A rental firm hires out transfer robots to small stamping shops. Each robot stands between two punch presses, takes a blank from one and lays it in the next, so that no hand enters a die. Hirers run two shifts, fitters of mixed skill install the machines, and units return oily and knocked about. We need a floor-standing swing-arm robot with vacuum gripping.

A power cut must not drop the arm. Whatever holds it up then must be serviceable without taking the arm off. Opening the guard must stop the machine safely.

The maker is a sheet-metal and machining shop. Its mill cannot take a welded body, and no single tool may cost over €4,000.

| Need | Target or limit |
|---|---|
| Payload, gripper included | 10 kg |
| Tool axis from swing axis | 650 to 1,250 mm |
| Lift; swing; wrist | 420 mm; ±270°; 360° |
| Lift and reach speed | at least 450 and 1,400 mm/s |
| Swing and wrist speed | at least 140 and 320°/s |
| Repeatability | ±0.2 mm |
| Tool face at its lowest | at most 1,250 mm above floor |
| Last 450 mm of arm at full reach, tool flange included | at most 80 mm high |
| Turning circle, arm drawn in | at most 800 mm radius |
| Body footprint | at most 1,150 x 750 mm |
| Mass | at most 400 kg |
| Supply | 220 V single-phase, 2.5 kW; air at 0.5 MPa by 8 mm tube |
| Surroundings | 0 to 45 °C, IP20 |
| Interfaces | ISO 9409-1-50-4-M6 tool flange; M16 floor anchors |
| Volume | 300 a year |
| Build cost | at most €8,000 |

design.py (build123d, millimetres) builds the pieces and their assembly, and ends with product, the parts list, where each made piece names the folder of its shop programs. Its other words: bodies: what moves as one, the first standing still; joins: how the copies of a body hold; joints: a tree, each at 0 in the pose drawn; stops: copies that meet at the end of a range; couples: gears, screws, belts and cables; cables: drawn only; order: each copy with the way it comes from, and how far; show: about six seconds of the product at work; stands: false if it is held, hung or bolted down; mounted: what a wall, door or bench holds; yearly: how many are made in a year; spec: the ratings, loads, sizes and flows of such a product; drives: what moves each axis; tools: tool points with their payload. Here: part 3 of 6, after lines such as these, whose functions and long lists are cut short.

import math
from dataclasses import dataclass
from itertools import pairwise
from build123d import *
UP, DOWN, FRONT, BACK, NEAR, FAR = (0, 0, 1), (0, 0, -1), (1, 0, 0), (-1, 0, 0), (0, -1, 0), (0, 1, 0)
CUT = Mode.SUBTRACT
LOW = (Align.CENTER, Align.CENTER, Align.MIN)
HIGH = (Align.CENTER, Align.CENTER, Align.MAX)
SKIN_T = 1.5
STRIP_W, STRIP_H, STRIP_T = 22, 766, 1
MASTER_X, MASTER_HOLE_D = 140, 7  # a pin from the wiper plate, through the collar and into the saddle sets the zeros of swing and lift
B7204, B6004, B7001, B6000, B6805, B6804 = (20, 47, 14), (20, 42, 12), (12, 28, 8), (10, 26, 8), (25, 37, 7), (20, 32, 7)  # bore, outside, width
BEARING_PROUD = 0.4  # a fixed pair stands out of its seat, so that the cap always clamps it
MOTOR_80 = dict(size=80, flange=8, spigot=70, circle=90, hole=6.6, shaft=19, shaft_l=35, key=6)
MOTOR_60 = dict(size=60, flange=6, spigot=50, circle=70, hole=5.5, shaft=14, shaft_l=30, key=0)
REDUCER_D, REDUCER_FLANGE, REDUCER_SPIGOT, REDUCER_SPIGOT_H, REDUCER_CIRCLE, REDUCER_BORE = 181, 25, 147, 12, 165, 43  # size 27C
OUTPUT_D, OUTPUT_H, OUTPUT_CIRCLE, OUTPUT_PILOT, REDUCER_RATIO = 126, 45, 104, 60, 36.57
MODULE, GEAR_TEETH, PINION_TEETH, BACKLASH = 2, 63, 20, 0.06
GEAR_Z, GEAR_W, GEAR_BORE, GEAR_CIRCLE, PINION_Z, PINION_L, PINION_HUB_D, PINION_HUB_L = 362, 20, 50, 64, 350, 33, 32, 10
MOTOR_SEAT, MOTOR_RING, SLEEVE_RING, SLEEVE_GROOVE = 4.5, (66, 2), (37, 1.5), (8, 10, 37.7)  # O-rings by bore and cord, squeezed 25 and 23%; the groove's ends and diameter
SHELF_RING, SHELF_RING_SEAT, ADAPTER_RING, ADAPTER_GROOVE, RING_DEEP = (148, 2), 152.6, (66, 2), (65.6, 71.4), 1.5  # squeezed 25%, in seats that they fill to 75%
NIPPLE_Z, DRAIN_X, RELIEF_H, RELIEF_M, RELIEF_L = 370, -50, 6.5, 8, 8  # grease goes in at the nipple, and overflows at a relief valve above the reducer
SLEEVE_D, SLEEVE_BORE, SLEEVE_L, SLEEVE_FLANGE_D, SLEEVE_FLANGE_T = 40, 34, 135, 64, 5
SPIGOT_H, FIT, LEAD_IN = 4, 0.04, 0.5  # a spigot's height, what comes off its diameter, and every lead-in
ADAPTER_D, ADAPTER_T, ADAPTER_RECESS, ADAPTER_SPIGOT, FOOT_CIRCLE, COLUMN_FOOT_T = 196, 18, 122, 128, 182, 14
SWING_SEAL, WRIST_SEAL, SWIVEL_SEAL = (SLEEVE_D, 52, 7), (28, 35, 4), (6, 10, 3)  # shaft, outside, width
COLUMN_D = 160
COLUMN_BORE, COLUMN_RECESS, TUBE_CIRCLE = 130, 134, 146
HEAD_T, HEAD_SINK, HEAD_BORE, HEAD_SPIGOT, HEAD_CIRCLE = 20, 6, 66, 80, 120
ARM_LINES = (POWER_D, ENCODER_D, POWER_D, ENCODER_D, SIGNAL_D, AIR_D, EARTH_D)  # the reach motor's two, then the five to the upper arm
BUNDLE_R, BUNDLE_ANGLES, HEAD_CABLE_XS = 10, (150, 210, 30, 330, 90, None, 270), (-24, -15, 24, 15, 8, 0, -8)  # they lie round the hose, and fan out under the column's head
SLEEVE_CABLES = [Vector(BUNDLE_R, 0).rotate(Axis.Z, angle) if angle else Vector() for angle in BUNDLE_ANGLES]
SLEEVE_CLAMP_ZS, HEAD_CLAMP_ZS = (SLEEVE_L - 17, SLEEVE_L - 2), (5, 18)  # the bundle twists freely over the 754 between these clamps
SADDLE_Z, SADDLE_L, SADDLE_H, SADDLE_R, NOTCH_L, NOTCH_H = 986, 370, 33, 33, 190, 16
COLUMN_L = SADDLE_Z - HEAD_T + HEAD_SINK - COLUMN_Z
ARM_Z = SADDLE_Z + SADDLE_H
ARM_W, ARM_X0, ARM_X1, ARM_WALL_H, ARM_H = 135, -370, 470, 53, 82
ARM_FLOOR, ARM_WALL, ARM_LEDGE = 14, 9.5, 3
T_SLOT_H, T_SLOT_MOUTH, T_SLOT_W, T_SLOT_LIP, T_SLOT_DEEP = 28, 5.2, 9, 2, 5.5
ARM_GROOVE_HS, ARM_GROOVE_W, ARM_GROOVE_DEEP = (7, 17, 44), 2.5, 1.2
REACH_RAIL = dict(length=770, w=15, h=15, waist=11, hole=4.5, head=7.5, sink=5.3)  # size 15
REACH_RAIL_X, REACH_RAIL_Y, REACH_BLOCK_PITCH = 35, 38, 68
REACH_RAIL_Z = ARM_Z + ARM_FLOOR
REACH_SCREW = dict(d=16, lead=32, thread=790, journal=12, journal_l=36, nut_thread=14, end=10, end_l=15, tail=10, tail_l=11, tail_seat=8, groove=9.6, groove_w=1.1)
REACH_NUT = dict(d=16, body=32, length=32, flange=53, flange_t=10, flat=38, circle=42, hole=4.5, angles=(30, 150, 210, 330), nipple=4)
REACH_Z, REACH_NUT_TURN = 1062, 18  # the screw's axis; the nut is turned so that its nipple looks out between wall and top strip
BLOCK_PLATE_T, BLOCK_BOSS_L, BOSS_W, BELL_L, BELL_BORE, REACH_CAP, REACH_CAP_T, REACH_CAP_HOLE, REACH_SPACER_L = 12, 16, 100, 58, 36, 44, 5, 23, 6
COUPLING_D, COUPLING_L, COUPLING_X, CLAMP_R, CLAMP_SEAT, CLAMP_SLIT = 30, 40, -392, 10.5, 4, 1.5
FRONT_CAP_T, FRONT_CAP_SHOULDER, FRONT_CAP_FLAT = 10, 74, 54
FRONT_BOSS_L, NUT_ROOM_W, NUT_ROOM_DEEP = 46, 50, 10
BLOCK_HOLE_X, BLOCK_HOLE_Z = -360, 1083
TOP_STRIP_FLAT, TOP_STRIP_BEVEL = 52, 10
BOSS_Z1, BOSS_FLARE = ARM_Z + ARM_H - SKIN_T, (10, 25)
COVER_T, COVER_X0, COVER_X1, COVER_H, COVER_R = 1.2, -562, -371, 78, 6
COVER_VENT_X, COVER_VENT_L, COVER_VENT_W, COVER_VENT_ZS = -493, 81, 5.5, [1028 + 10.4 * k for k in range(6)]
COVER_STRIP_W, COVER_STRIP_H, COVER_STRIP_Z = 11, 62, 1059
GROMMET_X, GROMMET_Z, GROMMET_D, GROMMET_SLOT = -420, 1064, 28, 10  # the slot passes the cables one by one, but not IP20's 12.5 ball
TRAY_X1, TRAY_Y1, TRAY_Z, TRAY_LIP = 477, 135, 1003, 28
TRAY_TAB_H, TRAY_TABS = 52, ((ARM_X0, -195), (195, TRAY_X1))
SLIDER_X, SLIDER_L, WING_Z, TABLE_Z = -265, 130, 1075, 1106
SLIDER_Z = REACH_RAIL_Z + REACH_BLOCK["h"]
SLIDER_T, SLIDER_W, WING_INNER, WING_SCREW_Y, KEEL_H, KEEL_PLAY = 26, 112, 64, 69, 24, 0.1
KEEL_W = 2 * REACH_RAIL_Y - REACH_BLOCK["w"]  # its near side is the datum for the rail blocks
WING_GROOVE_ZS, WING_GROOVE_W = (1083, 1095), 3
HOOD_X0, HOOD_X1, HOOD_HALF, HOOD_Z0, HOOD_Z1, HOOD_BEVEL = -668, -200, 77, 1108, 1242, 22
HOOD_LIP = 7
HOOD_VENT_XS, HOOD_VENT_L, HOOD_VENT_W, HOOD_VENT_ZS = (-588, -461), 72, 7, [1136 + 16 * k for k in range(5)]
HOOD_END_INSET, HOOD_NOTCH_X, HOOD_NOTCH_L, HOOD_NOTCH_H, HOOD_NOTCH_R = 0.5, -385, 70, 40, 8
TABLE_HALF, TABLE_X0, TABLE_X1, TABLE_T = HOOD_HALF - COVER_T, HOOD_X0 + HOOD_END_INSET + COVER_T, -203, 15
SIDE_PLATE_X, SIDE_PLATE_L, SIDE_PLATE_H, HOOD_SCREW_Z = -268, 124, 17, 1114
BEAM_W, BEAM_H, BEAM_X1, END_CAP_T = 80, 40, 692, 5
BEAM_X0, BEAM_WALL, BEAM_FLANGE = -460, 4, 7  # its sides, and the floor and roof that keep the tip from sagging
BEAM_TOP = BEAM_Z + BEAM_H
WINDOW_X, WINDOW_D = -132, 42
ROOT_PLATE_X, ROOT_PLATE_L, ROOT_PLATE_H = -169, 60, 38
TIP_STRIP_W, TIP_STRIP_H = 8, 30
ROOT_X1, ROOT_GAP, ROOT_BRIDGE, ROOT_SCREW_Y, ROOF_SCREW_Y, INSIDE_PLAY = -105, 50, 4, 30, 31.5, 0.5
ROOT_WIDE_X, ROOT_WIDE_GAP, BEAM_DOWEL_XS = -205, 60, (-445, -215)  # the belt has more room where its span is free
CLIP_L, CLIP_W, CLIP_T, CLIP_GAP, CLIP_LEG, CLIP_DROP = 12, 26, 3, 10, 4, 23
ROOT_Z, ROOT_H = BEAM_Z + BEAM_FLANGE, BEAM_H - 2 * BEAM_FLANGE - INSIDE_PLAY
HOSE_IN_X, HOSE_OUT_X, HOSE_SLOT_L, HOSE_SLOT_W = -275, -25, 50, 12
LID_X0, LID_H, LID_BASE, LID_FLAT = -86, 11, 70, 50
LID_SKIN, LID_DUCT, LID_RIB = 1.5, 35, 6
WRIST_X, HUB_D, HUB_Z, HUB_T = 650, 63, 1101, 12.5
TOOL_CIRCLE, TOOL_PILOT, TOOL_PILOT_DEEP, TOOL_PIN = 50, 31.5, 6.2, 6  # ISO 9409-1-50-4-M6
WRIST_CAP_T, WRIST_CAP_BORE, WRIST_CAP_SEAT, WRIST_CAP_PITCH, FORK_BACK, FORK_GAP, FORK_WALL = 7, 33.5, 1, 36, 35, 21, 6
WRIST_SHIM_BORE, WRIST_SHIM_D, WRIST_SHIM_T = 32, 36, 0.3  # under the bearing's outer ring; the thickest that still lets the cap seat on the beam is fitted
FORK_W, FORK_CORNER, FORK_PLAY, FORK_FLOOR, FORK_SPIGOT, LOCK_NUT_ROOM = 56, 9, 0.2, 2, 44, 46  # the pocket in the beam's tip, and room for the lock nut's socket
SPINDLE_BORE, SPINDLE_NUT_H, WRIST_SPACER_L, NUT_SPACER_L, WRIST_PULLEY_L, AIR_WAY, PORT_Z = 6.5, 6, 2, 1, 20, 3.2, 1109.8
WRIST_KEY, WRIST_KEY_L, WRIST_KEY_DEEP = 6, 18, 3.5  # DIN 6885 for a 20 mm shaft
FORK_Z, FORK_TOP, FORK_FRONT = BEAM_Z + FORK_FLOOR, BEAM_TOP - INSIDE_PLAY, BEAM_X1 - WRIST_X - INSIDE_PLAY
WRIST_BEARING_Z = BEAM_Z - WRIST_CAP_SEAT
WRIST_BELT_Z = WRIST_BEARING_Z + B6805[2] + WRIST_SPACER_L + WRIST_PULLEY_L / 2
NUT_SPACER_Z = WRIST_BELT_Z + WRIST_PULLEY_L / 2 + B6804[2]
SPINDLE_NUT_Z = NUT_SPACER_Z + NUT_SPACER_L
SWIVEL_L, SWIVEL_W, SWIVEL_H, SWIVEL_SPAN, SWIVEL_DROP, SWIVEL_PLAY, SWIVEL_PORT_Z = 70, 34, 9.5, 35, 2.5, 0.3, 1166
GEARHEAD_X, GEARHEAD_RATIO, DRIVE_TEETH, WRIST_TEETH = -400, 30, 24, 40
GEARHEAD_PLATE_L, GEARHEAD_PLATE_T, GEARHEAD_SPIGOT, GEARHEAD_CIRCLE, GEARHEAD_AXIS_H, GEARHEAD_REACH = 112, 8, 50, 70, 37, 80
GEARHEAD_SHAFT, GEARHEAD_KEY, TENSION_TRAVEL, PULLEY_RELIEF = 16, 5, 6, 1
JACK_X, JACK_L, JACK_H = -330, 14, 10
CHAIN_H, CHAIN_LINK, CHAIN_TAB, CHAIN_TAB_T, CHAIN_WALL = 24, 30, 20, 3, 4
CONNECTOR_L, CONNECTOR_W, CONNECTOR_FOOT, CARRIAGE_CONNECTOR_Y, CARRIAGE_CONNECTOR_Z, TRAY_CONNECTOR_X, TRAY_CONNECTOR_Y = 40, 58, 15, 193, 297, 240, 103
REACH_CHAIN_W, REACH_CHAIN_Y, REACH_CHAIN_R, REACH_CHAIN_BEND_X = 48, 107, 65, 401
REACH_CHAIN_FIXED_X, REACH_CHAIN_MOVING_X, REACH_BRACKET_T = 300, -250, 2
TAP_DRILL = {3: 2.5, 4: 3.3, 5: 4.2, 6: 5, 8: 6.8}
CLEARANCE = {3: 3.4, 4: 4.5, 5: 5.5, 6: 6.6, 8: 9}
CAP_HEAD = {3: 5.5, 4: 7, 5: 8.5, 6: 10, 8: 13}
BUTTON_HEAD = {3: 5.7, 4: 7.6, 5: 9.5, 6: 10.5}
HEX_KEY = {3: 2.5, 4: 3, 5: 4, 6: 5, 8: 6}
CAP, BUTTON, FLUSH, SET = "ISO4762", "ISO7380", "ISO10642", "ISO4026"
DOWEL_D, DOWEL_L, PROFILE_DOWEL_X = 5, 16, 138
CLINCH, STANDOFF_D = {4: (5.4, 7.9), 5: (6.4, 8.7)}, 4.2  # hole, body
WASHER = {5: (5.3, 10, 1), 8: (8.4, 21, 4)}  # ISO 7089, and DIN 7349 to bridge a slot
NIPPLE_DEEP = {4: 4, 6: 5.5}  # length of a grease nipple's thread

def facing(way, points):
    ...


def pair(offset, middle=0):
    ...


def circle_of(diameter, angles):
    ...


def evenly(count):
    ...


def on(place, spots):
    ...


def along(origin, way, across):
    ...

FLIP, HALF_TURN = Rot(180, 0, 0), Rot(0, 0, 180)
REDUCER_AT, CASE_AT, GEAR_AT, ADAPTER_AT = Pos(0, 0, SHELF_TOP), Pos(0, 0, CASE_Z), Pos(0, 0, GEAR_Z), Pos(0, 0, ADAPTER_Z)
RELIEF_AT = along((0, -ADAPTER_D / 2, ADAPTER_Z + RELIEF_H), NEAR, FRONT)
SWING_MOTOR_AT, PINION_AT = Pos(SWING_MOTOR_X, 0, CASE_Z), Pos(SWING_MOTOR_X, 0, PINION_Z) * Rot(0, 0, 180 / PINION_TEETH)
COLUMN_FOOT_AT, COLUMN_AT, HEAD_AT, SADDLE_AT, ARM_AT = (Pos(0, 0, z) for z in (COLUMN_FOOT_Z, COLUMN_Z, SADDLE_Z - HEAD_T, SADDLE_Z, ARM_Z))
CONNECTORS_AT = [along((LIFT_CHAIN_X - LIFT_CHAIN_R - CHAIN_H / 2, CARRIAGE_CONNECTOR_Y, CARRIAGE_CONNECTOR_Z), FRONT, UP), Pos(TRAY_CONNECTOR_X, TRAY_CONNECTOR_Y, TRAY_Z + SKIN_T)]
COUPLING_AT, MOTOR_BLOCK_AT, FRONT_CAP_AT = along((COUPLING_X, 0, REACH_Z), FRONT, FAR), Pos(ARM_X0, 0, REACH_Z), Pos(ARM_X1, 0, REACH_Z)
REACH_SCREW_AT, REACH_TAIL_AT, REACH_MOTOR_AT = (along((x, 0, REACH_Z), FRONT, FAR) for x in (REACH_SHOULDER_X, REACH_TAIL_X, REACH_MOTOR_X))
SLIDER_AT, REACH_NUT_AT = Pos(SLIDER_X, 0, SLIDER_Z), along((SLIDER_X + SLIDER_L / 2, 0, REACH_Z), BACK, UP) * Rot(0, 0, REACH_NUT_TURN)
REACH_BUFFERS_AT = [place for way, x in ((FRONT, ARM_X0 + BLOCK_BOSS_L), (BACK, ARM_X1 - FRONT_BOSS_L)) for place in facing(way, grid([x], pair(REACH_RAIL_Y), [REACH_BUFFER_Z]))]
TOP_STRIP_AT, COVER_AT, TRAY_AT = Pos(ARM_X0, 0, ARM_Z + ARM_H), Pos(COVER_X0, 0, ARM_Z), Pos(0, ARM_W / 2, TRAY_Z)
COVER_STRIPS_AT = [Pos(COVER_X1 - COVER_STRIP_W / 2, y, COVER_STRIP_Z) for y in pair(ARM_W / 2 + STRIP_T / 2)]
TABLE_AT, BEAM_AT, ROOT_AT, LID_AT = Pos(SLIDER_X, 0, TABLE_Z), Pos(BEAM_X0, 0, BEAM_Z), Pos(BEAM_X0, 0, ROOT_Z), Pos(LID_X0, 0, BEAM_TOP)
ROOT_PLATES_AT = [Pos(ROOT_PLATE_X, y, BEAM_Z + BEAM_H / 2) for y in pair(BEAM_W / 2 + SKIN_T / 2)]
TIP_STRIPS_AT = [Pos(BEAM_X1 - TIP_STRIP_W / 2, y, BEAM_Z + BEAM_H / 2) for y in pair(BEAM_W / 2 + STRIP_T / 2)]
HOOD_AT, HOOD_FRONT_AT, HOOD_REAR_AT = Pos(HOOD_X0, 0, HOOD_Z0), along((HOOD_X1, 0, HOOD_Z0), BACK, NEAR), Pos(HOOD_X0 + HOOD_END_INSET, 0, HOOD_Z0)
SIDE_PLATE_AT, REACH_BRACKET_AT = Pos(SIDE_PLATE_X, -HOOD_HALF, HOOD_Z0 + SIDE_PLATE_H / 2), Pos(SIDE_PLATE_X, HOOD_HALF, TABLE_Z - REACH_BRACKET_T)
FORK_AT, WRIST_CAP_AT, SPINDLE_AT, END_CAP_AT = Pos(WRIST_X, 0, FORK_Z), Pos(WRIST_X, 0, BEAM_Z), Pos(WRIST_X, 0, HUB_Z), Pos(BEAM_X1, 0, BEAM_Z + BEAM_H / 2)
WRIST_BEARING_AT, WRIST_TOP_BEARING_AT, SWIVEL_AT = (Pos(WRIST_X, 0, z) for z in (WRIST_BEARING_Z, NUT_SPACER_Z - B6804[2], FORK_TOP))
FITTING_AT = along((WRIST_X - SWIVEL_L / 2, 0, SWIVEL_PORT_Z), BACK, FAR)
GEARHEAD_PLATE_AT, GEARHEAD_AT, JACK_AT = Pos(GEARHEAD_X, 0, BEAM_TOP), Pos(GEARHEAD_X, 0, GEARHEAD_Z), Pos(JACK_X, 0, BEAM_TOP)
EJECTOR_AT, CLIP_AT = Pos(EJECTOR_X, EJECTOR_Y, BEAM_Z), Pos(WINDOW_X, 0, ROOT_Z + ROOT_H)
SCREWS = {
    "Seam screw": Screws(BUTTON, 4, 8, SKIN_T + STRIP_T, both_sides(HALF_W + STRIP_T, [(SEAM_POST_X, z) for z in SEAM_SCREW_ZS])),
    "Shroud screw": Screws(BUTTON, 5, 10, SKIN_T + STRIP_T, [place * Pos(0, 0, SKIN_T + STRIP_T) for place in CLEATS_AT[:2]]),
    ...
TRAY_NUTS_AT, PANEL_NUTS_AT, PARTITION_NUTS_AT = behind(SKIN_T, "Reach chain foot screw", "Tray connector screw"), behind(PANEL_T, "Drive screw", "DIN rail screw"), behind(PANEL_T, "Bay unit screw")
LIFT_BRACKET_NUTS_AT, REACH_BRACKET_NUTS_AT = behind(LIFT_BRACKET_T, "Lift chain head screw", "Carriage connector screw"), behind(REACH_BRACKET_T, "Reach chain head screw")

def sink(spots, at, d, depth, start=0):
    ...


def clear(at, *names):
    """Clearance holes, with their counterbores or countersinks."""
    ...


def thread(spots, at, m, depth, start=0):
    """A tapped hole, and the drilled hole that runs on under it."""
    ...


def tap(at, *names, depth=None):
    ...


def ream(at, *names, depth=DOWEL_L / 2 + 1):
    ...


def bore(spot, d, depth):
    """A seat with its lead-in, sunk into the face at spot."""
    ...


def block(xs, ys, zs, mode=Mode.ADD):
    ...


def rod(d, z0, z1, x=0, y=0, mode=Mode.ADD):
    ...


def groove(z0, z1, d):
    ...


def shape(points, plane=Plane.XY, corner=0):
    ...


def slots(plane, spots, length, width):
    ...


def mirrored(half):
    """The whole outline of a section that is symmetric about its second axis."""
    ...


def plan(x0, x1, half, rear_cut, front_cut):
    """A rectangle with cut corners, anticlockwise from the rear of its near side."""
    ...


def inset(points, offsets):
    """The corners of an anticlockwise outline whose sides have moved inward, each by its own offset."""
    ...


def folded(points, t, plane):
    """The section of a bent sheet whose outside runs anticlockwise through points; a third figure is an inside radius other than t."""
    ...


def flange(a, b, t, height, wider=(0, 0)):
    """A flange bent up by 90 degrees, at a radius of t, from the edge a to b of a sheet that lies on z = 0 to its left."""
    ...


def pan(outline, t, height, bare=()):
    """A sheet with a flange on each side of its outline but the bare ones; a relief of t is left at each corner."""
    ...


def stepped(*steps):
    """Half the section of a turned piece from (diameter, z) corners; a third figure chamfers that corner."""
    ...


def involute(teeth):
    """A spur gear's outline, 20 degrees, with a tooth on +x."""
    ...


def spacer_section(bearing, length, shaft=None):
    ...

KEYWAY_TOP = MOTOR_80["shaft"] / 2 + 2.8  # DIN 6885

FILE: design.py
def make_swing_gear():
    teeth = involute(GEAR_TEETH)
    with BuildPart() as gear:
        extrude(teeth, amount=GEAR_W, dir=UP)
        bore(Pos(0, 0, GEAR_W), GEAR_BORE, GEAR_W)
        bore(FLIP, GEAR_BORE, GEAR_W)
        clear(GEAR_AT, "Gear screw")
    return gear.part


def make_swing_pinion():
    teeth = involute(PINION_TEETH)
    with BuildPart() as pinion:
        extrude(Pos(0, 0, PINION_HUB_L) * teeth, amount=PINION_L - PINION_HUB_L, dir=UP)
        rod(PINION_HUB_D, 0, PINION_HUB_L)
        chamfer(pinion.edges().group_by(Axis.Z)[0], LEAD_IN)
        bore(FLIP, MOTOR_80["shaft"], PINION_L)
        block((0, KEYWAY_TOP), pair(MOTOR_80["key"] / 2), (0, PINION_L), CUT)
        sink(SCREWS["Pinion set screw"].seats, PINION_AT, 5, 9, -1)
    return pinion.part


SLEEVE_SECTION = stepped((SLEEVE_BORE, -SLEEVE_FLANGE_T, 1), (SLEEVE_FLANGE_D, -SLEEVE_FLANGE_T), (SLEEVE_FLANGE_D, 0), (SLEEVE_D - FIT, 0), (SLEEVE_D - FIT, SLEEVE_L, 1), (SLEEVE_BORE, SLEEVE_L, 1))
ADAPTER_SECTION = stepped(
    (REDUCER_BORE, 1 - SPIGOT_H), (OUTPUT_PILOT - FIT, 1 - SPIGOT_H, LEAD_IN), (OUTPUT_PILOT - FIT, 0), (ADAPTER_D, 0, LEAD_IN), (ADAPTER_D, ADAPTER_T, LEAD_IN), (ADAPTER_SPIGOT - FIT, ADAPTER_T),
    (ADAPTER_SPIGOT - FIT, ADAPTER_T + SPIGOT_H, LEAD_IN), (ADAPTER_RECESS, ADAPTER_T + SPIGOT_H), (ADAPTER_RECESS, ADAPTER_T),
    (SWING_SEAL[1], ADAPTER_T, LEAD_IN), (SWING_SEAL[1], ADAPTER_T - SWING_SEAL[2]), (REDUCER_BORE, ADAPTER_T - SWING_SEAL[2]))
COLUMN_FOOT_SECTION = stepped(
    (ADAPTER_SPIGOT, 0, LEAD_IN), (ADAPTER_D, 0, LEAD_IN), (ADAPTER_D, COLUMN_FOOT_T, LEAD_IN), (COLUMN_RECESS - FIT, COLUMN_FOOT_T), (COLUMN_RECESS - FIT, COLUMN_FOOT_T + SPIGOT_H, LEAD_IN), (ADAPTER_SPIGOT, COLUMN_FOOT_T + SPIGOT_H))
COLUMN_SECTION = stepped(
    (COLUMN_RECESS, 0, LEAD_IN), (COLUMN_D, 0, LEAD_IN), (COLUMN_D, COLUMN_L, LEAD_IN), (COLUMN_RECESS, COLUMN_L, LEAD_IN),
    (COLUMN_RECESS, COLUMN_L - HEAD_SINK - 0.5), (COLUMN_BORE, COLUMN_L - HEAD_SINK - 0.5), (COLUMN_BORE, SPIGOT_H + 0.5), (COLUMN_RECESS, SPIGOT_H + 0.5))
HEAD_SECTION = stepped(
    (HEAD_BORE, 0, 1), (COLUMN_RECESS - FIT, 0, LEAD_IN), (COLUMN_RECESS - FIT, HEAD_SINK), (COLUMN_D, HEAD_SINK, LEAD_IN), (COLUMN_D, HEAD_T, LEAD_IN),
    (HEAD_SPIGOT - FIT, HEAD_T), (HEAD_SPIGOT - FIT, HEAD_T + SPIGOT_H, LEAD_IN), (HEAD_BORE, HEAD_T + SPIGOT_H, 1))


def make_cable_sleeve():
    with BuildPart() as sleeve:
        revolve(shape(SLEEVE_SECTION, Plane.XZ))
        groove(*SLEEVE_GROOVE)
        clear(CASE_AT, "Sleeve screw")
    return sleeve.part


def make_output_adapter():
    with BuildPart() as adapter:
        revolve(shape(ADAPTER_SECTION, Plane.XZ))
        with BuildSketch():  # for the O-ring on the reducer's output
            Circle(ADAPTER_GROOVE[1] / 2)
            Circle(ADAPTER_GROOVE[0] / 2, mode=CUT)
        extrude(amount=RING_DEEP, mode=CUT)
        sink([RELIEF_AT], ADAPTER_AT, RELIEF_M, RELIEF_L + 3)
        sink([RELIEF_AT], ADAPTER_AT, TAP_DRILL[RELIEF_M], ADAPTER_D / 2)  # the bath's overflow, from just under the lip seal
        clear(ADAPTER_AT, "Adapter screw")
        tap(ADAPTER_AT, "Column screw")
        ream(ADAPTER_AT, "Adapter dowel", "Column dowel")
    return adapter.part


def make_column_foot():
    with BuildPart() as foot:
        revolve(shape(COLUMN_FOOT_SECTION, Plane.XZ))
        clear(COLUMN_FOOT_AT, "Column screw", "Tube foot screw")
        ream(COLUMN_FOOT_AT, "Column dowel", "Tube diamond pin", depth=COLUMN_FOOT_T)
    return foot.part


def make_column():
    with BuildPart() as column:  # fine-turned and hard anodised, for the wiper runs on it
        revolve(shape(COLUMN_SECTION, Plane.XZ))
        tap(COLUMN_AT, "Tube foot screw", "Tube head screw")
        ream(COLUMN_AT, "Tube diamond pin")
    return column.part


def make_column_head():
    with BuildPart() as head:
        revolve(shape(HEAD_SECTION, Plane.XZ))
        tap(HEAD_AT, "Saddle screw", depth=HEAD_T)
        clear(HEAD_AT, "Tube head screw")
        ream(HEAD_AT, "Saddle dowel")
        ream(HEAD_AT, "Tube diamond pin", depth=HEAD_T)
    return head.part


def make_saddle():
    with BuildPart() as saddle:
        with BuildSketch():
            RectangleRounded(SADDLE_L, ARM_W, SADDLE_R)
        extrude(amount=SADDLE_H)
        block(pair(NOTCH_L / 2), pair(ARM_W / 2), (SADDLE_H - NOTCH_H, SADDLE_H), CUT)  # the cables leave through it
        bore(FLIP, HEAD_SPIGOT, SADDLE_H)
        clear(SADDLE_AT, "Saddle screw")
        tap(SADDLE_AT, "Profile screw")
        ream(SADDLE_AT, "Saddle dowel", "Profile dowel", "Profile diamond pin")
        rod(DOWEL_D, 0, DOWEL_L / 2, x=MASTER_X, mode=CUT)
    return saddle.part


# ---- Reach
def arm_section(seat=ARM_FLOOR):
    """The lower arm's extrusion: a floor with a shoulder for each rail, and two walls with a T-slot and three grooves."""
    y, shoulder = ARM_W / 2, REACH_RAIL_Y + REACH_RAIL["w"] / 2
    lip, back, wall = y - T_SLOT_LIP, y - T_SLOT_DEEP, []
    for h in sorted([*ARM_GROOVE_HS, T_SLOT_H]):
        rise = [(y, T_SLOT_MOUTH / 2), (lip, T_SLOT_MOUTH / 2), (lip, T_SLOT_W / 2), (back, T_SLOT_W / 2)] if h == T_SLOT_H else [(y, ARM_GROOVE_W / 2), (y - ARM_GROOVE_DEEP, ARM_GROOVE_W / 2)]
        wall += [(u, h - v) for u, v in rise] + [(u, h + v) for u, v in rise[::-1]]
    edge = shoulder + ARM_FLOOR - seat
    return mirrored([(y - 1, 0), (y, 1), *wall, (y, ARM_WALL_H - 1), (y - 1, ARM_WALL_H), (y - ARM_WALL, ARM_WALL_H), (y - ARM_WALL, ARM_FLOOR + ARM_LEDGE), (edge, ARM_FLOOR + ARM_LEDGE), (edge, seat)])


def make_arm_profile():
    with BuildPart() as profile:
        extrude(shape(arm_section(), Plane.YZ.offset(ARM_X0)), amount=ARM_X1 - ARM_X0)
        clear(ARM_AT, "Profile screw", "Front boss screw")
        tap(ARM_AT, "Reach rail screw", depth=ARM_FLOOR)
        tap(ARM_AT, "Motor block screw", "Motor block upper screw", "Front cap screw")
        ream(ARM_AT, "Profile dowel", "Profile diamond pin")
    return profile.part


def boss_outline():
    """What stands into the profile at each end. It lies on the rails' milled floor between their shoulders, which sets the screw in line with them, and carries the top strip."""
    pilot, floor = REACH_RAIL_Y + (REACH_RAIL["w"] - FIT) / 2, REACH_RAIL_Z - REACH_Z
    corners = [(pilot, floor, LEAD_IN), (pilot, floor + BOSS_FLARE[0], 12), (BOSS_W / 2, floor + BOSS_FLARE[1], 12), (BOSS_W / 2, BOSS_Z1 - REACH_Z, 2)]
    with BuildSketch(Plane.YZ) as boss:
        Polygon(*mirrored([corner[:2] for corner in corners]), align=None)
        for _, z, radius in corners:
            fillet(boss.vertices().filter_by_position(Axis.Y, *pair(0.01, z)), radius)
    return boss.sketch


def make_motor_block():
    half, bottom = ARM_W / 2 - COVER_T, ARM_Z - REACH_Z
    with BuildPart() as mount:
        with BuildSketch(Plane.YZ) as plate:
            Polygon(*mirrored([(half, bottom + COVER_T + 0.3), (half, bottom + COVER_H - COVER_T - 0.3)]), align=None)
            fillet(plate.vertices().group_by(Axis.Y)[-1], COVER_R + 0.5)
        extrude(amount=-BLOCK_PLATE_T)
        extrude(boss_outline(), amount=BLOCK_BOSS_L)
        with BuildSketch(Plane.YZ.offset(-BLOCK_PLATE_T)):
            RectangleRounded(MOTOR_60["size"], MOTOR_60["size"], 4)
        extrude(amount=-BELL_L)
        bearings, motor = MOTOR_BLOCK_AT.inverse() * REACH_SCREW_AT, MOTOR_BLOCK_AT.inverse() * REACH_MOTOR_AT * FLIP
        bore(bearings * Pos(0, 0, -BEARING_PROUD), B7001[1], 2 * B7001[2] - BEARING_PROUD)
        sink([bearings], Pos(), REACH_CAP_HOLE, BLOCK_BOSS_L + BLOCK_PLATE_T)
        sink([motor], Pos(), BELL_BORE, BELL_L + BLOCK_PLATE_T - 4)
        bore(motor, MOTOR_60["spigot"], SPIGOT_H)
        sink(SCREWS["Coupling screw"].seats, MOTOR_BLOCK_AT, 6.6, MOTOR_60["size"] / 2 - 2 * CLAMP_SEAT, CLAMP_SEAT - MOTOR_60["size"] / 2)  # for the coupling's key
        clear(MOTOR_BLOCK_AT, "Motor block screw", "Motor block upper screw")
        tap(MOTOR_BLOCK_AT, "Reach cap screw", "Reach motor screw", "Top strip screw", "Cover screw")
        thread(REACH_BUFFERS_AT[:2], MOTOR_BLOCK_AT, 6, 10)
        sink(facing(NEAR, [(BLOCK_HOLE_X, -BOSS_W / 2, BLOCK_HOLE_Z)]), MOTOR_BLOCK_AT, TAP_DRILL[3], 4)
    return mount.part


def make_reach_bearing_cap():
    with BuildPart() as cap:
        with BuildSketch():
            RectangleRounded(REACH_CAP, REACH_CAP, 5)
            Circle(REACH_CAP_HOLE / 2, mode=CUT)
        extrude(amount=REACH_CAP_T)
        clear(REACH_SCREW_AT, "Reach cap screw")
    return cap.part


def make_reach_spacer():
    with BuildPart() as spacer:
        revolve(shape(spacer_section(B7001, REACH_SPACER_L), Plane.XZ))
    return spacer.part


def make_front_cap():
    bottom = ARM_Z - REACH_Z
    with BuildPart() as cap:
        extrude(shape(mirrored([(ARM_W / 2, bottom), (ARM_W / 2, bottom + FRONT_CAP_SHOULDER), (FRONT_CAP_FLAT + 6, bottom + ARM_H - 1.5), (FRONT_CAP_FLAT, bottom + ARM_H)]), Plane.YZ), amount=FRONT_CAP_T)
        extrude(boss_outline(), amount=-FRONT_BOSS_L)
        block((-FRONT_BOSS_L, NUT_ROOM_DEEP - FRONT_BOSS_L), pair(NUT_ROOM_W / 2), pair(ARM_H), CUT)
        bore(along((NUT_ROOM_DEEP - FRONT_BOSS_L, 0, 0), BACK, UP), B6000[1], 16)  # the bearing's outer ring floats in it
        clear(FRONT_CAP_AT, "Front cap screw")
        tap(FRONT_CAP_AT, "Top strip screw", "Front boss screw")
        thread(REACH_BUFFERS_AT[2:], FRONT_CAP_AT, 6, 10)
    return cap.part


def make_top_strip():
    with BuildPart() as strip:
        extrude(folded(mirrored([(TOP_STRIP_FLAT + TOP_STRIP_BEVEL, -TOP_STRIP_BEVEL), (TOP_STRIP_FLAT, 0)]), SKIN_T, Plane.YZ), amount=ARM_X1 - ARM_X0 - 0.5)
        clear(TOP_STRIP_AT, "Top strip screw")
    return strip.part


def make_motor_cover():
    half = ARM_W / 2
    with BuildPart() as cover:
        extrude(folded([(half, 0), (half, COVER_H, COVER_R), (-half, COVER_H, COVER_R), (-half, 0)], COVER_T, Plane.YZ), amount=COVER_X1 - COVER_X0)
        extrude(slots(Plane.XZ, [(COVER_VENT_X - COVER_X0, z - ARM_Z) for z in COVER_VENT_ZS], COVER_VENT_L, COVER_VENT_W), amount=half, both=True, mode=CUT)
        sink(facing(FAR, [(GROMMET_X, half, GROMMET_Z)]), COVER_AT, GROMMET_D, COVER_T)
        block((GROMMET_X - COVER_X0, COVER_X1 - COVER_X0), (half - COVER_T, half), pair(GROMMET_SLOT / 2, GROMMET_Z - ARM_Z), CUT)  # the cover slides off past the cables
        clear(COVER_AT, "Cover screw")
    return cover.part

def make_motor_cover_floor():
    with BuildPart() as floor:
        extrude(folded([(0, COVER_H - COVER_T), (0, 0), (COVER_X1 - COVER_X0, 0)], COVER_T, Plane.XZ), amount=ARM_W / 2 - COVER_T, both=True)
        fillet(floor.edges().filter_by(Axis.X).group_by(Axis.Z)[-1], COVER_R)
    return floor.part


def make_cover_strip():
    with BuildPart() as strip:
        Box(COVER_STRIP_W, STRIP_T, COVER_STRIP_H)
        clear(COVER_STRIPS_AT[0], "Cover screw")
    return strip.part


def make_cable_tray():
    near, far = 2 * SKIN_T, TRAY_Y1 - ARM_W / 2 - 2 * SKIN_T
    with BuildPart() as tray:  # open toward the saddle, where the cables come in
        block((ARM_X0, TRAY_X1), (near, far), (0, SKIN_T))
        flange((TRAY_X1, far), (ARM_X0, far), SKIN_T, TRAY_LIP)
        for x0, x1 in TRAY_TABS:
            flange((x0, near), (x1, near), SKIN_T, TRAY_TAB_H)
        clear(TRAY_AT, "Tray screw")
        sink(TRAY_NUTS_AT, TRAY_AT, CLINCH[4][0], SKIN_T)
    return tray.part


def make_slider():
    wing, top = WING_Z - SLIDER_Z, TABLE_Z - SLIDER_Z
    half = [(KEEL_W / 2, -KEEL_H), (KEEL_W / 2, 0), (SLIDER_W / 2, 0), (SLIDER_W / 2, wing), (TABLE_HALF, wing), (TABLE_HALF, top), (WING_INNER, top), (WING_INNER, SLIDER_T)]
    with BuildPart() as slider:  # its wings reach round the top strip
        extrude(shape(mirrored(half), Plane.YZ), amount=SLIDER_L / 2, both=True)
        block(pair(SLIDER_L / 2), (KEEL_W / 2 - KEEL_PLAY, KEEL_W / 2), (-KEEL_H, 0), CUT)
        for y in pair(TABLE_HALF):
            for z in WING_GROOVE_ZS:
                block(pair(SLIDER_L / 2), pair(1, y), pair(WING_GROOVE_W / 2, z - SLIDER_Z), CUT)
        nut = SLIDER_AT.inverse() * REACH_NUT_AT * FLIP
        bore(nut, REACH_NUT["body"] + 0.5, REACH_NUT["length"] + 2)
        sink([nut], Pos(), REACH_SCREW["d"] + 3, SLIDER_L)
        clear(SLIDER_AT, "Slider screw")
        tap(SLIDER_AT, "Reach nut screw", "Slide plate screw")
        ream(SLIDER_AT, "Slider dowel", "Slider diamond pin")
    return slider.part


# ---- Upper arm and wrist
def make_slide_plate():
    with BuildPart() as plate:
        block((TABLE_X0 - SLIDER_X, TABLE_X1 - SLIDER_X), pair(TABLE_HALF), (0, TABLE_T))
        with BuildSketch(Plane.XY.offset(4)):  # a pocket under the motor saves weight
            with Locations(((TABLE_X0 + BEAM_X0) / 2 - SLIDER_X + 5, -12)):
                RectangleRounded(BEAM_X0 - TABLE_X0 - 30, 104, 12)
        extrude(amount=TABLE_T, mode=CUT)
        clear(TABLE_AT, "Slide plate screw", "Beam screw")
        tap(TABLE_AT, "Hood screw", "Hood rear screw")
        tap(TABLE_AT, "Ejector screw", "Earth screw", depth=TABLE_T)
        ream(TABLE_AT, "Slider dowel", "Slider diamond pin", "Beam dowel", "Beam diamond pin")
    return plate.part


def top_slots(z):
    """The ways for the drive pulley and the vacuum hose, through the beam's roof and the root block's bridge."""
    plane = Plane.XY.offset(z)
    return [slots(plane, [(GEARHEAD_X - BEAM_X0, 0)], 46 + 2 * TENSION_TRAVEL, 46), slots(plane, [(HOSE_IN_X - BEAM_X0, 0), (HOSE_OUT_X - BEAM_X0, 0)], HOSE_SLOT_L, HOSE_SLOT_W)]


BEAM_CORNER = 1.5


def fork_outline(play, front):
    """The wrist housing and its pocket in the beam, from the wrist's axis."""
    with BuildSketch() as outline:
        Polygon(*plan(-FORK_BACK, front, FORK_W / 2 - play, 0, 0), align=None)
        fillet(outline.vertices().group_by(Axis.X)[0], FORK_CORNER + play)
    return outline.sketch


def make_beam():
    roof = BEAM_H - BEAM_FLANGE
    with BuildPart() as beam:
        with BuildSketch(Plane.YZ):
            with Locations((0, BEAM_H / 2)):
                RectangleRounded(BEAM_W, BEAM_H, BEAM_CORNER)
                Rectangle(BEAM_W - 2 * BEAM_WALL, BEAM_H - 2 * BEAM_FLANGE, mode=CUT)
        extrude(amount=BEAM_X1 - BEAM_X0)
        for sketch in top_slots(roof):
            extrude(sketch, amount=BEAM_FLANGE, mode=CUT)
        extrude(top_slots(BEAM_FLANGE)[0], amount=-PULLEY_RELIEF, mode=CUT)  # under the drive pulley's flange
        rod(WINDOW_D, roof, BEAM_H, x=WINDOW_X - BEAM_X0, mode=CUT)
        extrude(Pos(WRIST_X - BEAM_X0, 0, FORK_FLOOR) * fork_outline(0, BEAM_X1 - WRIST_X), amount=BEAM_H, mode=CUT)  # the belt pulls the housing against its rear end
        rod(FORK_SPIGOT + 0.4, 0, FORK_FLOOR, x=WRIST_X - BEAM_X0, mode=CUT)
        clear(BEAM_AT, "Beam screw", "Wrist cap screw")
        tap(BEAM_AT, "Lid screw", "Gearhead plate screw", "Jack block screw", depth=BEAM_FLANGE)
        tap(BEAM_AT, "Root screw", "End cap screw", "Tip screw")
        sink(SCREWS["Roof screw"].seats, BEAM_AT, 4, SCREWS["Roof screw"].length)  # their tips press the root block's nose down
        ream(BEAM_AT, "Beam dowel", "Beam diamond pin")
    return beam.part


def make_root_block():
    half, under = BEAM_W / 2 - BEAM_WALL - INSIDE_PLAY, ROOT_H - ROOT_BRIDGE
    with BuildPart() as root:  # a bridge inside the beam; the belt and the hose run under it
        extrude(shape(mirrored([(ROOT_GAP / 2, under), (ROOT_GAP / 2, 0), (half, 0), (half, ROOT_H)]), Plane.YZ), amount=ROOT_X1 - BEAM_X0)
        for sketch in top_slots(under):
            extrude(sketch, amount=ROOT_BRIDGE, mode=CUT)
        with BuildSketch():
            with Locations((ROOT_X1 - BEAM_X0, 0)):
                RectangleRounded(2 * (ROOT_X1 - ROOT_WIDE_X), ROOT_WIDE_GAP, 11)
        extrude(amount=under, mode=CUT)
        legs = [(WINDOW_X - BEAM_X0, y) for y in pair((CLIP_GAP + CLIP_LEG) / 2)]
        extrude(slots(Plane.XY.offset(under), legs, CLIP_L + CLIP_LEG + 2, CLIP_LEG + 1), amount=ROOT_BRIDGE, mode=CUT)
        tap(ROOT_AT, "Clip screw", depth=ROOT_BRIDGE)
        tap(ROOT_AT, "Beam screw")
        sink(SCREWS["Root screw"].seats, ROOT_AT, CLEARANCE[5], half - ROOT_GAP / 2, SKIN_T + BEAM_WALL + INSIDE_PLAY)  # room for their tips
    return root.part


def make_root_plate():
    with BuildPart() as plate:
        Box(ROOT_PLATE_L, SKIN_T, ROOT_PLATE_H)
        clear(ROOT_PLATES_AT[0], "Root screw")
    return plate.part


def make_hose_clip():
    with BuildPart() as clip:  # a fork that drops through the window over the hose, once belt and hose are in
        Box(CLIP_L, CLIP_W, CLIP_T, align=LOW)
        with Locations(*[(0, y) for y in pair((CLIP_GAP + CLIP_LEG) / 2)]):
            Box(CLIP_L, CLIP_LEG, CLIP_DROP, align=HIGH)
        clear(CLIP_AT, "Clip screw")
    return clip.part


def make_gearhead_plate():
    with BuildPart() as plate:
        with BuildSketch():
            RectangleRounded(GEARHEAD_PLATE_L, BEAM_W, 4)
        extrude(amount=GEARHEAD_PLATE_T)
        bore(Pos(0, 0, GEARHEAD_PLATE_T), GEARHEAD_SPIGOT, GEARHEAD_PLATE_T)
        extrude(slots(Plane.XY, [(seat.position.X - GEARHEAD_X, seat.position.Y) for seat in SCREWS["Gearhead plate screw"].seats], CLEARANCE[5] + 2 * TENSION_TRAVEL, CLEARANCE[5]), amount=GEARHEAD_PLATE_T, mode=CUT)
        clear(GEARHEAD_PLATE_AT, "Gearhead screw")
    return plate.part


def make_jack_block():
    with BuildPart() as jack:
        Box(JACK_L, BEAM_W, JACK_H, align=LOW)
        clear(JACK_AT, "Jack block screw")
        tap(JACK_AT, "Wrist jack screw")
    return jack.part


def lid_section():
    """The lid's extrusion: a duct for the hose between two screw ribs, and a sloping skirt on each side."""
    duct, rib, base, under = LID_DUCT / 2, LID_DUCT / 2 + LID_RIB, LID_BASE / 2, LID_H - LID_SKIN
    return mirrored([(duct, under), (duct, 0), (rib, 0), (rib, under), (rib + 0.8, under), (base - 2.1, 0), (base, 0), (LID_FLAT / 2, LID_H)])


def make_beam_lid():
    with BuildPart() as lid:
        extrude(shape(lid_section(), Plane.YZ), amount=BEAM_X1 - LID_X0)
        clear(LID_AT, "Lid screw")
    return lid.part


def make_wrist_housing():
    height, nose = FORK_TOP - FORK_Z, 0.2 - FORK_FLOOR
    with BuildPart() as fork:  # the lower bearing is held both ways, between a shoulder and the cap's shim; the upper one floats; the pulley runs between them
        extrude(fork_outline(FORK_PLAY, FORK_FRONT), amount=height)
        rod(FORK_SPIGOT, nose, 0)
        block((-FORK_BACK, FORK_FRONT - FORK_WALL), pair(FORK_W / 2), pair(FORK_GAP / 2, WRIST_BELT_Z - FORK_Z), CUT)
        rod(WRIST_CAP_BORE, nose, WRIST_BELT_Z - FORK_Z, mode=CUT)
        bore(Pos(0, 0, nose) * FLIP, B6805[1], WRIST_BEARING_Z + B6805[2] - FORK_Z - nose)
        bore(Pos(0, 0, height), LOCK_NUT_ROOM, FORK_TOP - NUT_SPACER_Z)
        bore(Pos(0, 0, NUT_SPACER_Z - FORK_Z), B6804[1], B6804[2])
        tap(FORK_AT, "Wrist cap screw", "Swivel screw")
    return fork.part


WRIST_CAP_RECESS = WRIST_CAP_SEAT + WRIST_SHIM_T
WRIST_CAP_SECTION = stepped(
    (WRIST_SEAL[1], -WRIST_CAP_T, 0.3), (HUB_D, -WRIST_CAP_T, 0.3), (HUB_D, 0), (B6805[1], 0, 0.3), (B6805[1], -WRIST_CAP_RECESS), (WRIST_CAP_BORE, -WRIST_CAP_RECESS),
    (WRIST_CAP_BORE, WRIST_SEAL[2] - WRIST_CAP_T), (WRIST_SEAL[1], WRIST_SEAL[2] - WRIST_CAP_T))
SPINDLE_L, SPINDLE_SHOULDER = SPINDLE_NUT_Z + SPINDLE_NUT_H - HUB_Z, WRIST_BEARING_Z - HUB_Z
SPINDLE_STEP = SPINDLE_SHOULDER + B6805[2] - 0.5
SPINDLE_RELIEF = (SPINDLE_L - SPINDLE_NUT_H - 0.5, SPINDLE_L - SPINDLE_NUT_H + 1, B6804[0] - 1.4)  # from, to and diameter, behind the M20 x 1 thread; the journal under it centres the nut's spacer
SPINDLE_SECTION = stepped(
    (TOOL_PILOT, 0, LEAD_IN), (HUB_D, 0, LEAD_IN), (HUB_D, HUB_T, LEAD_IN), (WRIST_SEAL[0], HUB_T), (WRIST_SEAL[0], SPINDLE_SHOULDER, 0.3), (B6805[0], SPINDLE_SHOULDER), (B6805[0], SPINDLE_STEP, LEAD_IN),
    (B6804[0], SPINDLE_STEP), (B6804[0], SPINDLE_L, 0.8), (SWIVEL_SEAL[1], SPINDLE_L, 0.3), (SWIVEL_SEAL[1], SPINDLE_L - SWIVEL_SEAL[2]), (SPINDLE_BORE, SPINDLE_L - SWIVEL_SEAL[2]),
    (SPINDLE_BORE, TOOL_PILOT_DEEP), (TOOL_PILOT, TOOL_PILOT_DEEP))
KEYWAY_Z = WRIST_BELT_Z - WRIST_KEY_L / 2 - HUB_Z


def make_wrist_cap():
    with BuildPart() as cap:
        revolve(shape(WRIST_CAP_SECTION, Plane.XZ))
        clear(WRIST_CAP_AT, "Wrist cap screw")
        rod(TOOL_PIN, -WRIST_CAP_T, -2, x=TOOL_CIRCLE / 2, mode=CUT)  # a pin through the flange's pin hole sets the wrist's zero
        sink(facing(NEAR, [(0, -HUB_D / 2, -WRIST_CAP_T / 2)]), Pos(), TAP_DRILL[3], 3)  # zero mark, over the port plug
    return cap.part


def make_spindle():
    with BuildPart() as spindle:  # its hub is the tool flange, ISO 9409-1-50-4-M6
        revolve(shape(SPINDLE_SECTION, Plane.XZ))
        groove(*SPINDLE_RELIEF)
        with BuildSketch(Plane.YZ.offset(B6804[0] / 2 - WRIST_KEY_DEEP)):  # the keyway runs out at the top, so that it slides onto the key in the pulley
            with Locations((0, SPINDLE_L)):
                SlotCenterToCenter(2 * (SPINDLE_L - KEYWAY_Z), WRIST_KEY, rotation=90)
        extrude(amount=WRIST_KEY, mode=CUT)
        sink(on(FLIP, circle_of(TOOL_CIRCLE, evenly(4))), Pos(), 6, HUB_T)
        sink([FLIP * Pos(TOOL_CIRCLE / 2, 0, 0)], Pos(), TOOL_PIN, HUB_T)
        thread(SCREWS["Port plug"].seats, SPINDLE_AT, 5, 8)
        sink(SCREWS["Port plug"].seats, SPINDLE_AT, AIR_WAY, HUB_D / 2)
    return spindle.part


def make_wrist_spacer():
    with BuildPart() as spacer:
        revolve(shape(spacer_section(B6805, WRIST_SPACER_L, B6804[0]), Plane.XZ))
    return spacer.part


def make_wrist_nut_spacer():
    with BuildPart() as spacer:
        revolve(shape(spacer_section(B6804, NUT_SPACER_L), Plane.XZ))
    return spacer.part


def make_swivel():
    under = SPINDLE_NUT_Z + SPINDLE_NUT_H + SWIVEL_PLAY - FORK_TOP
    with BuildPart() as swivel:  # the rotary union: it bridges the lock nut, and the spindle's seal turns on its hollow pin, so that the hose stands still
        rod(LOCK_NUT_ROOM - FIT, -SWIVEL_DROP, 0)
        with BuildSketch():
            RectangleRounded(SWIVEL_L, SWIVEL_W, 3)
        extrude(amount=SWIVEL_H)
        block(pair(SWIVEL_SPAN / 2), pair(LOCK_NUT_ROOM), (-SWIVEL_DROP, under), CUT)
        revolve(shape(stepped((0, -SWIVEL_DROP), (SWIVEL_SEAL[0], -SWIVEL_DROP, LEAD_IN), (SWIVEL_SEAL[0], under), (0, under)), Plane.XZ))
        rod(AIR_WAY, -SWIVEL_DROP, SWIVEL_PORT_Z - FORK_TOP, mode=CUT)
        thread([FITTING_AT], SWIVEL_AT, 5, 6)
        sink([FITTING_AT], SWIVEL_AT, AIR_WAY, SWIVEL_L / 2 + AIR_WAY)
        clear(SWIVEL_AT, "Swivel screw")
    return swivel.part


def make_tip_strip():
    with BuildPart() as strip:
        Box(TIP_STRIP_W, STRIP_T, TIP_STRIP_H)
        clear(TIP_STRIPS_AT[0], "Tip screw")
    return strip.part


def make_end_cap():
    with BuildPart() as cap:
        with BuildSketch(Plane.YZ):
            RectangleRounded(BEAM_W, BEAM_H, BEAM_CORNER)
        extrude(amount=END_CAP_T)
        clear(END_CAP_AT, "End cap screw")
    return cap.part


HOOD_H = HOOD_Z1 - HOOD_Z0
HOOD_OUTLINE = mirrored([(HOOD_HALF, 0), (HOOD_HALF, HOOD_H - HOOD_BEVEL), (HOOD_HALF - HOOD_BEVEL, HOOD_H)])


def make_hood():
    with BuildPart() as hood:
        extrude(folded(HOOD_OUTLINE, COVER_T, Plane.YZ), amount=HOOD_X1 - HOOD_LIP - HOOD_X0)
        extrude(slots(Plane.XZ, [(x - HOOD_X0, z - HOOD_Z0) for x in HOOD_VENT_XS for z in HOOD_VENT_ZS], HOOD_VENT_L, HOOD_VENT_W), amount=HOOD_HALF, both=True, mode=CUT)
        with BuildSketch(Plane.XZ):  # the cables come in here
            with Locations((HOOD_NOTCH_X - HOOD_X0, 0)):
                RectangleRounded(HOOD_NOTCH_L, 2 * HOOD_NOTCH_H, HOOD_NOTCH_R)
        extrude(amount=-HOOD_HALF, mode=CUT)
        clear(HOOD_AT, "Hood screw")
    return hood.part


def make_hood_front():
    with BuildPart() as panel:
        pan(HOOD_OUTLINE, COVER_T, HOOD_LIP, bare=[5])
        block(pair(BEAM_W / 2 + 0.5), (0, BEAM_TOP + 0.5 - HOOD_Z0), (0, COVER_T), CUT)
    return panel.part


def make_hood_rear():
    with BuildPart() as panel:
        with BuildSketch(Plane.YZ) as end:
            Polygon(*inset(HOOD_OUTLINE, [COVER_T] * 5 + [0]), align=None)
            fillet(end.vertices().sort_by(Axis.Y)[2:], COVER_T)
        extrude(amount=COVER_T)
        clear(HOOD_REAR_AT, "Hood rear screw")
    return panel.part


def make_side_plate():
    with BuildPart() as plate:
        Box(SIDE_PLATE_L, REACH_BRACKET_T, SIDE_PLATE_H, align=(Align.CENTER, Align.MAX, Align.CENTER))
        clear(SIDE_PLATE_AT, "Hood screw")
    return plate.part


def make_reach_chain_bracket():
    height, reach = HOOD_Z0 + SIDE_PLATE_H - TABLE_Z + REACH_BRACKET_T, REACH_CHAIN_Y + REACH_CHAIN_W / 2 - HOOD_HALF
    with BuildPart() as bracket:
        extrude(folded([(0, height), (0, 0), (reach, 0)], REACH_BRACKET_T, Plane.YZ), amount=SIDE_PLATE_L / 2, both=True)
        clear(REACH_BRACKET_AT, "Hood screw")
        sink(REACH_BRACKET_NUTS_AT, REACH_BRACKET_AT, CLINCH[4][0], REACH_BRACKET_T)
    return bracket.part


# ---- Bought parts, to their catalogue sizes
def make_screw(name):
    screws = SCREWS[name]
    m, key = screws.m, HEX_KEY[screws.m] * (1 if screws.standard == CAP else 0.8 if screws.standard != SET else 0.6)
    head = {CAP: [(CAP_HEAD[m], 0), (CAP_HEAD[m], m, 0.1 * m), (0, m)], FLUSH: [(2.24 * m, 0), (0, 0)], SET: [(0, 0)]}.get(screws.standard)
    head = head or [(BUTTON_HEAD[m], 0), (BUTTON_HEAD[m], 0.1 * m), (0.8 * BUTTON_HEAD[m], 0.37 * m), (0.45 * BUTTON_HEAD[m], 0.55 * m), (0, 0.55 * m)]
    with BuildPart() as screw:
        revolve(shape(stepped((0, -screws.length), (m, -screws.length, 0.1 * m), (m, -0.62 * m if screws.standard == FLUSH else 0), *head), Plane.XZ))
        with BuildSketch(Plane.XY.offset(head[-1][1])):
            RegularPolygon(key / 2, 6, major_radius=False)
        extrude(amount=-0.45 * m, mode=CUT)
    return screw.part


def turned(*steps):
    with BuildPart() as part:
        revolve(shape(stepped(*steps), Plane.XZ))
    return part.part


def hexagon(across, z0, z1):
    with BuildSketch(Plane.XY.offset(z0)) as outline:
        RegularPolygon(across / 2, 6, major_radius=False)
    extrude(outline.sketch, amount=z1 - z0)


def make_dowel():
    return turned((0, 0), (DOWEL_D, 0, 0.5), (DOWEL_D, DOWEL_L, 0.5), (0, DOWEL_L))


def make_diamond_pin():
    with BuildPart() as pin:  # its shank is p6; its lower half is relieved, so that it only clocks what a spigot or dowel centres
        add(make_dowel())
        rod(DOWEL_D + 0.02, DOWEL_L / 2, DOWEL_L - 0.5)
        for side in (-1, 1):
            extrude(shape([(side * 0.7, -DOWEL_D / 2), (side * 1.7, 0), (side * 0.7, DOWEL_D / 2), (side * DOWEL_D, DOWEL_D / 2), (side * DOWEL_D, -DOWEL_D / 2)]), amount=DOWEL_L / 2, mode=CUT)
    return pin.part


def make_weld_stud():
    return turned((0, 0), (14, 0), (14, 1), (6, 1), (6, 12, 0.5), (0, 12))  # the flange gives the lug a bare seat


def make_cable_clamp():
    with BuildPart() as insert:
        rod(HEAD_BORE + 1.2, *HEAD_CLAMP_ZS)  # squeezed into the bore, it closes on the cables; its holes are drawn as they stretch them
        for x, spot, d in zip(HEAD_CABLE_XS, SLEEVE_CABLES, ARM_LINES):
            rod(d + 0.2, *HEAD_CLAMP_ZS, x, spot.Y, CUT)
    return insert.part


def make_sleeve_clamp():
    with BuildPart() as insert:  # built upside down; it holds the bundle's lower end, so that no twist gets down to the connector
        rod(SLEEVE_BORE + 0.8, *SLEEVE_CLAMP_ZS)
        for spot, d in zip(SLEEVE_CABLES, ARM_LINES):
            rod(d + 0.2, *SLEEVE_CLAMP_ZS, spot.X, -spot.Y, CUT)
    return insert.part


def make_relief_valve():
    with BuildPart() as valve:  # it lies within the adapter's rim, which passes close to the carriage plate; ball and spring are not drawn
        revolve(shape(stepped((3, -RELIEF_L), (RELIEF_M, -RELIEF_L, 0.8), (RELIEF_M, 0), (3, 0)), Plane.XZ))
        with BuildSketch():
            RegularPolygon(HEX_KEY[5] / 2, 6, major_radius=False)
        extrude(amount=-3, mode=CUT)
    return valve.part


def make_connector():
    with BuildPart() as connector:
        block(pair(CONNECTOR_L / 2 + CONNECTOR_FOOT), pair(CONNECTOR_W / 2), (0, CHAIN_TAB_T))
        block(pair(CONNECTOR_L / 2), pair(CONNECTOR_W / 2), (0, CHAIN_H))
        block(pair(4), pair(CONNECTOR_W / 2), (CHAIN_H, CHAIN_H + 3))  # locking lever
        clear(CONNECTORS_AT[0], "Carriage connector screw")
    return connector.part


def make_hex_nut(m, across, height):
    with BuildPart() as nut:
        hexagon(across, 0, height)
        rod(m, 0, height, mode=CUT)
    return nut.part


def make_clinch_nut(m):
    return turned((m, -0.9), (CLINCH[m][0], -0.9), (CLINCH[m][0], 0), (CLINCH[m][1], 0), (CLINCH[m][1], 2), (m, 2))


SLOT_NUT_NECK = 1.6


def make_slot_nut():
    with BuildPart() as nut:
        Box(12, T_SLOT_W - 0.4, 3.2, align=HIGH)
        Box(12, T_SLOT_MOUTH - 0.4, SLOT_NUT_NECK, align=LOW)
        rod(4, -3.2, SLOT_NUT_NECK, mode=CUT)
    return nut.part


def make_washer(m):
    inside, outside, t = WASHER[m]
    return turned((inside, 0), (outside, 0), (outside, t), (inside, t))


def make_wrist_shim():
    return turned((WRIST_SHIM_BORE, 0), (WRIST_SHIM_D, 0), (WRIST_SHIM_D, WRIST_SHIM_T), (WRIST_SHIM_BORE, WRIST_SHIM_T))


def make_o_ring(inside, cord):
    with BuildPart() as ring:
        Torus((inside + cord) / 2, cord / 2)
    return ring.part


GREASE_NIPPLE_D = 6  # thread, major diameter
GREASE_NIPPLE_DEEP = NIPPLE_DEEP[GREASE_NIPPLE_D]  # length of the thread
GREASE_NIPPLE_AF = 7  # hexagon, across flats
GREASE_NIPPLE_BODY = 3  # height of the hexagon
GREASE_NIPPLE_ANGLE = 0  # the head's lean from the thread's axis
GREASE_NIPPLE_Z = 3  # height at which the head's axis leaves the thread's
GREASE_NIPPLE_OUT = 0  # along the head's axis to its foot
GREASE_NIPPLE_HEAD = 6.5  # diameter of the head's bead, which the coupler grips


def make_grease_nipple_nipple():
    lean = math.radians(GREASE_NIPPLE_ANGLE)
    along = (math.sin(lean), 0, math.cos(lean))
    with BuildPart() as nipple:
        Cylinder(GREASE_NIPPLE_D / 2, GREASE_NIPPLE_DEEP, align=(Align.CENTER, Align.CENTER, Align.MAX))
        chamfer(nipple.edges().group_by(Axis.Z)[0], 0.6)
        with BuildSketch():
            RegularPolygon(GREASE_NIPPLE_AF / 2, 6, major_radius=False, rotation=30)  # a flat faces +x
        extrude(amount=GREASE_NIPPLE_BODY)
        with BuildSketch(Plane(origin=(0, 0, GREASE_NIPPLE_Z), x_dir=(along[2], 0, -along[0]), z_dir=(0, -1, 0))):  # half the head
            f = GREASE_NIPPLE_OUT
            Polygon((0, 0), (3, 0), (3, f), (2.45, f + 1.4), (2.45, f + 2.8), (GREASE_NIPPLE_HEAD / 2, f + 3.8), (GREASE_NIPPLE_HEAD / 2, f + 4.9), (1.6, f + 7.5), (0, f + 7.5), align=None)
        revolve(axis=Axis((0, 0, GREASE_NIPPLE_Z), along))
        with Locations(Plane(origin=(0, 0, GREASE_NIPPLE_Z), x_dir=(along[2], 0, -along[0]), z_dir=along).offset(GREASE_NIPPLE_OUT + 7.5)):
            Cylinder(1, 1, mode=Mode.SUBTRACT)
            with Locations((0, 0, -0.9)):
                Sphere(0.9)  # the ball that closes it
        with Locations((0, 0, -GREASE_NIPPLE_DEEP)):
            Cylinder(1.25, GREASE_NIPPLE_DEEP + GREASE_NIPPLE_Z, align=(Align.CENTER, Align.CENTER, Align.MIN), mode=Mode.SUBTRACT)
    return nipple.part


def make_small_nipple():
    with BuildPart() as nipple:
        revolve(shape(stepped((0, -NIPPLE_DEEP[4]), (4, -NIPPLE_DEEP[4], 0.4), (4, 4), (5, 5), (3, 7), (0, 7)), Plane.XZ))
        hexagon(6, 0, 2.5)
    return nipple.part


def make_lock_nut(m, outside, height):
    with BuildPart() as nut:
        revolve(shape(stepped((m, 0), (outside, 0, 0.8), (outside, height, 0.8), (m, height)), Plane.XZ))
        with PolarLocations(outside / 2, 4, 45):
            Box(4, 4, height, align=LOW, mode=CUT)
    return nut.part


def make_circlip(screw):
    with BuildPart() as clip:
        rod(screw["tail"] * 1.1 + 1.4, 0, screw["groove_w"] - 0.1, x=-0.4)
        block((0.3 * screw["tail"], screw["groove"] / 2 + 3.3), pair(3.5), (0, screw["groove_w"] - 0.1))  # lugs
        rod(screw["groove"], 0, 2, mode=CUT)
        block((0, screw["tail"]), pair(1), (0, 2), CUT)
    return clip.part
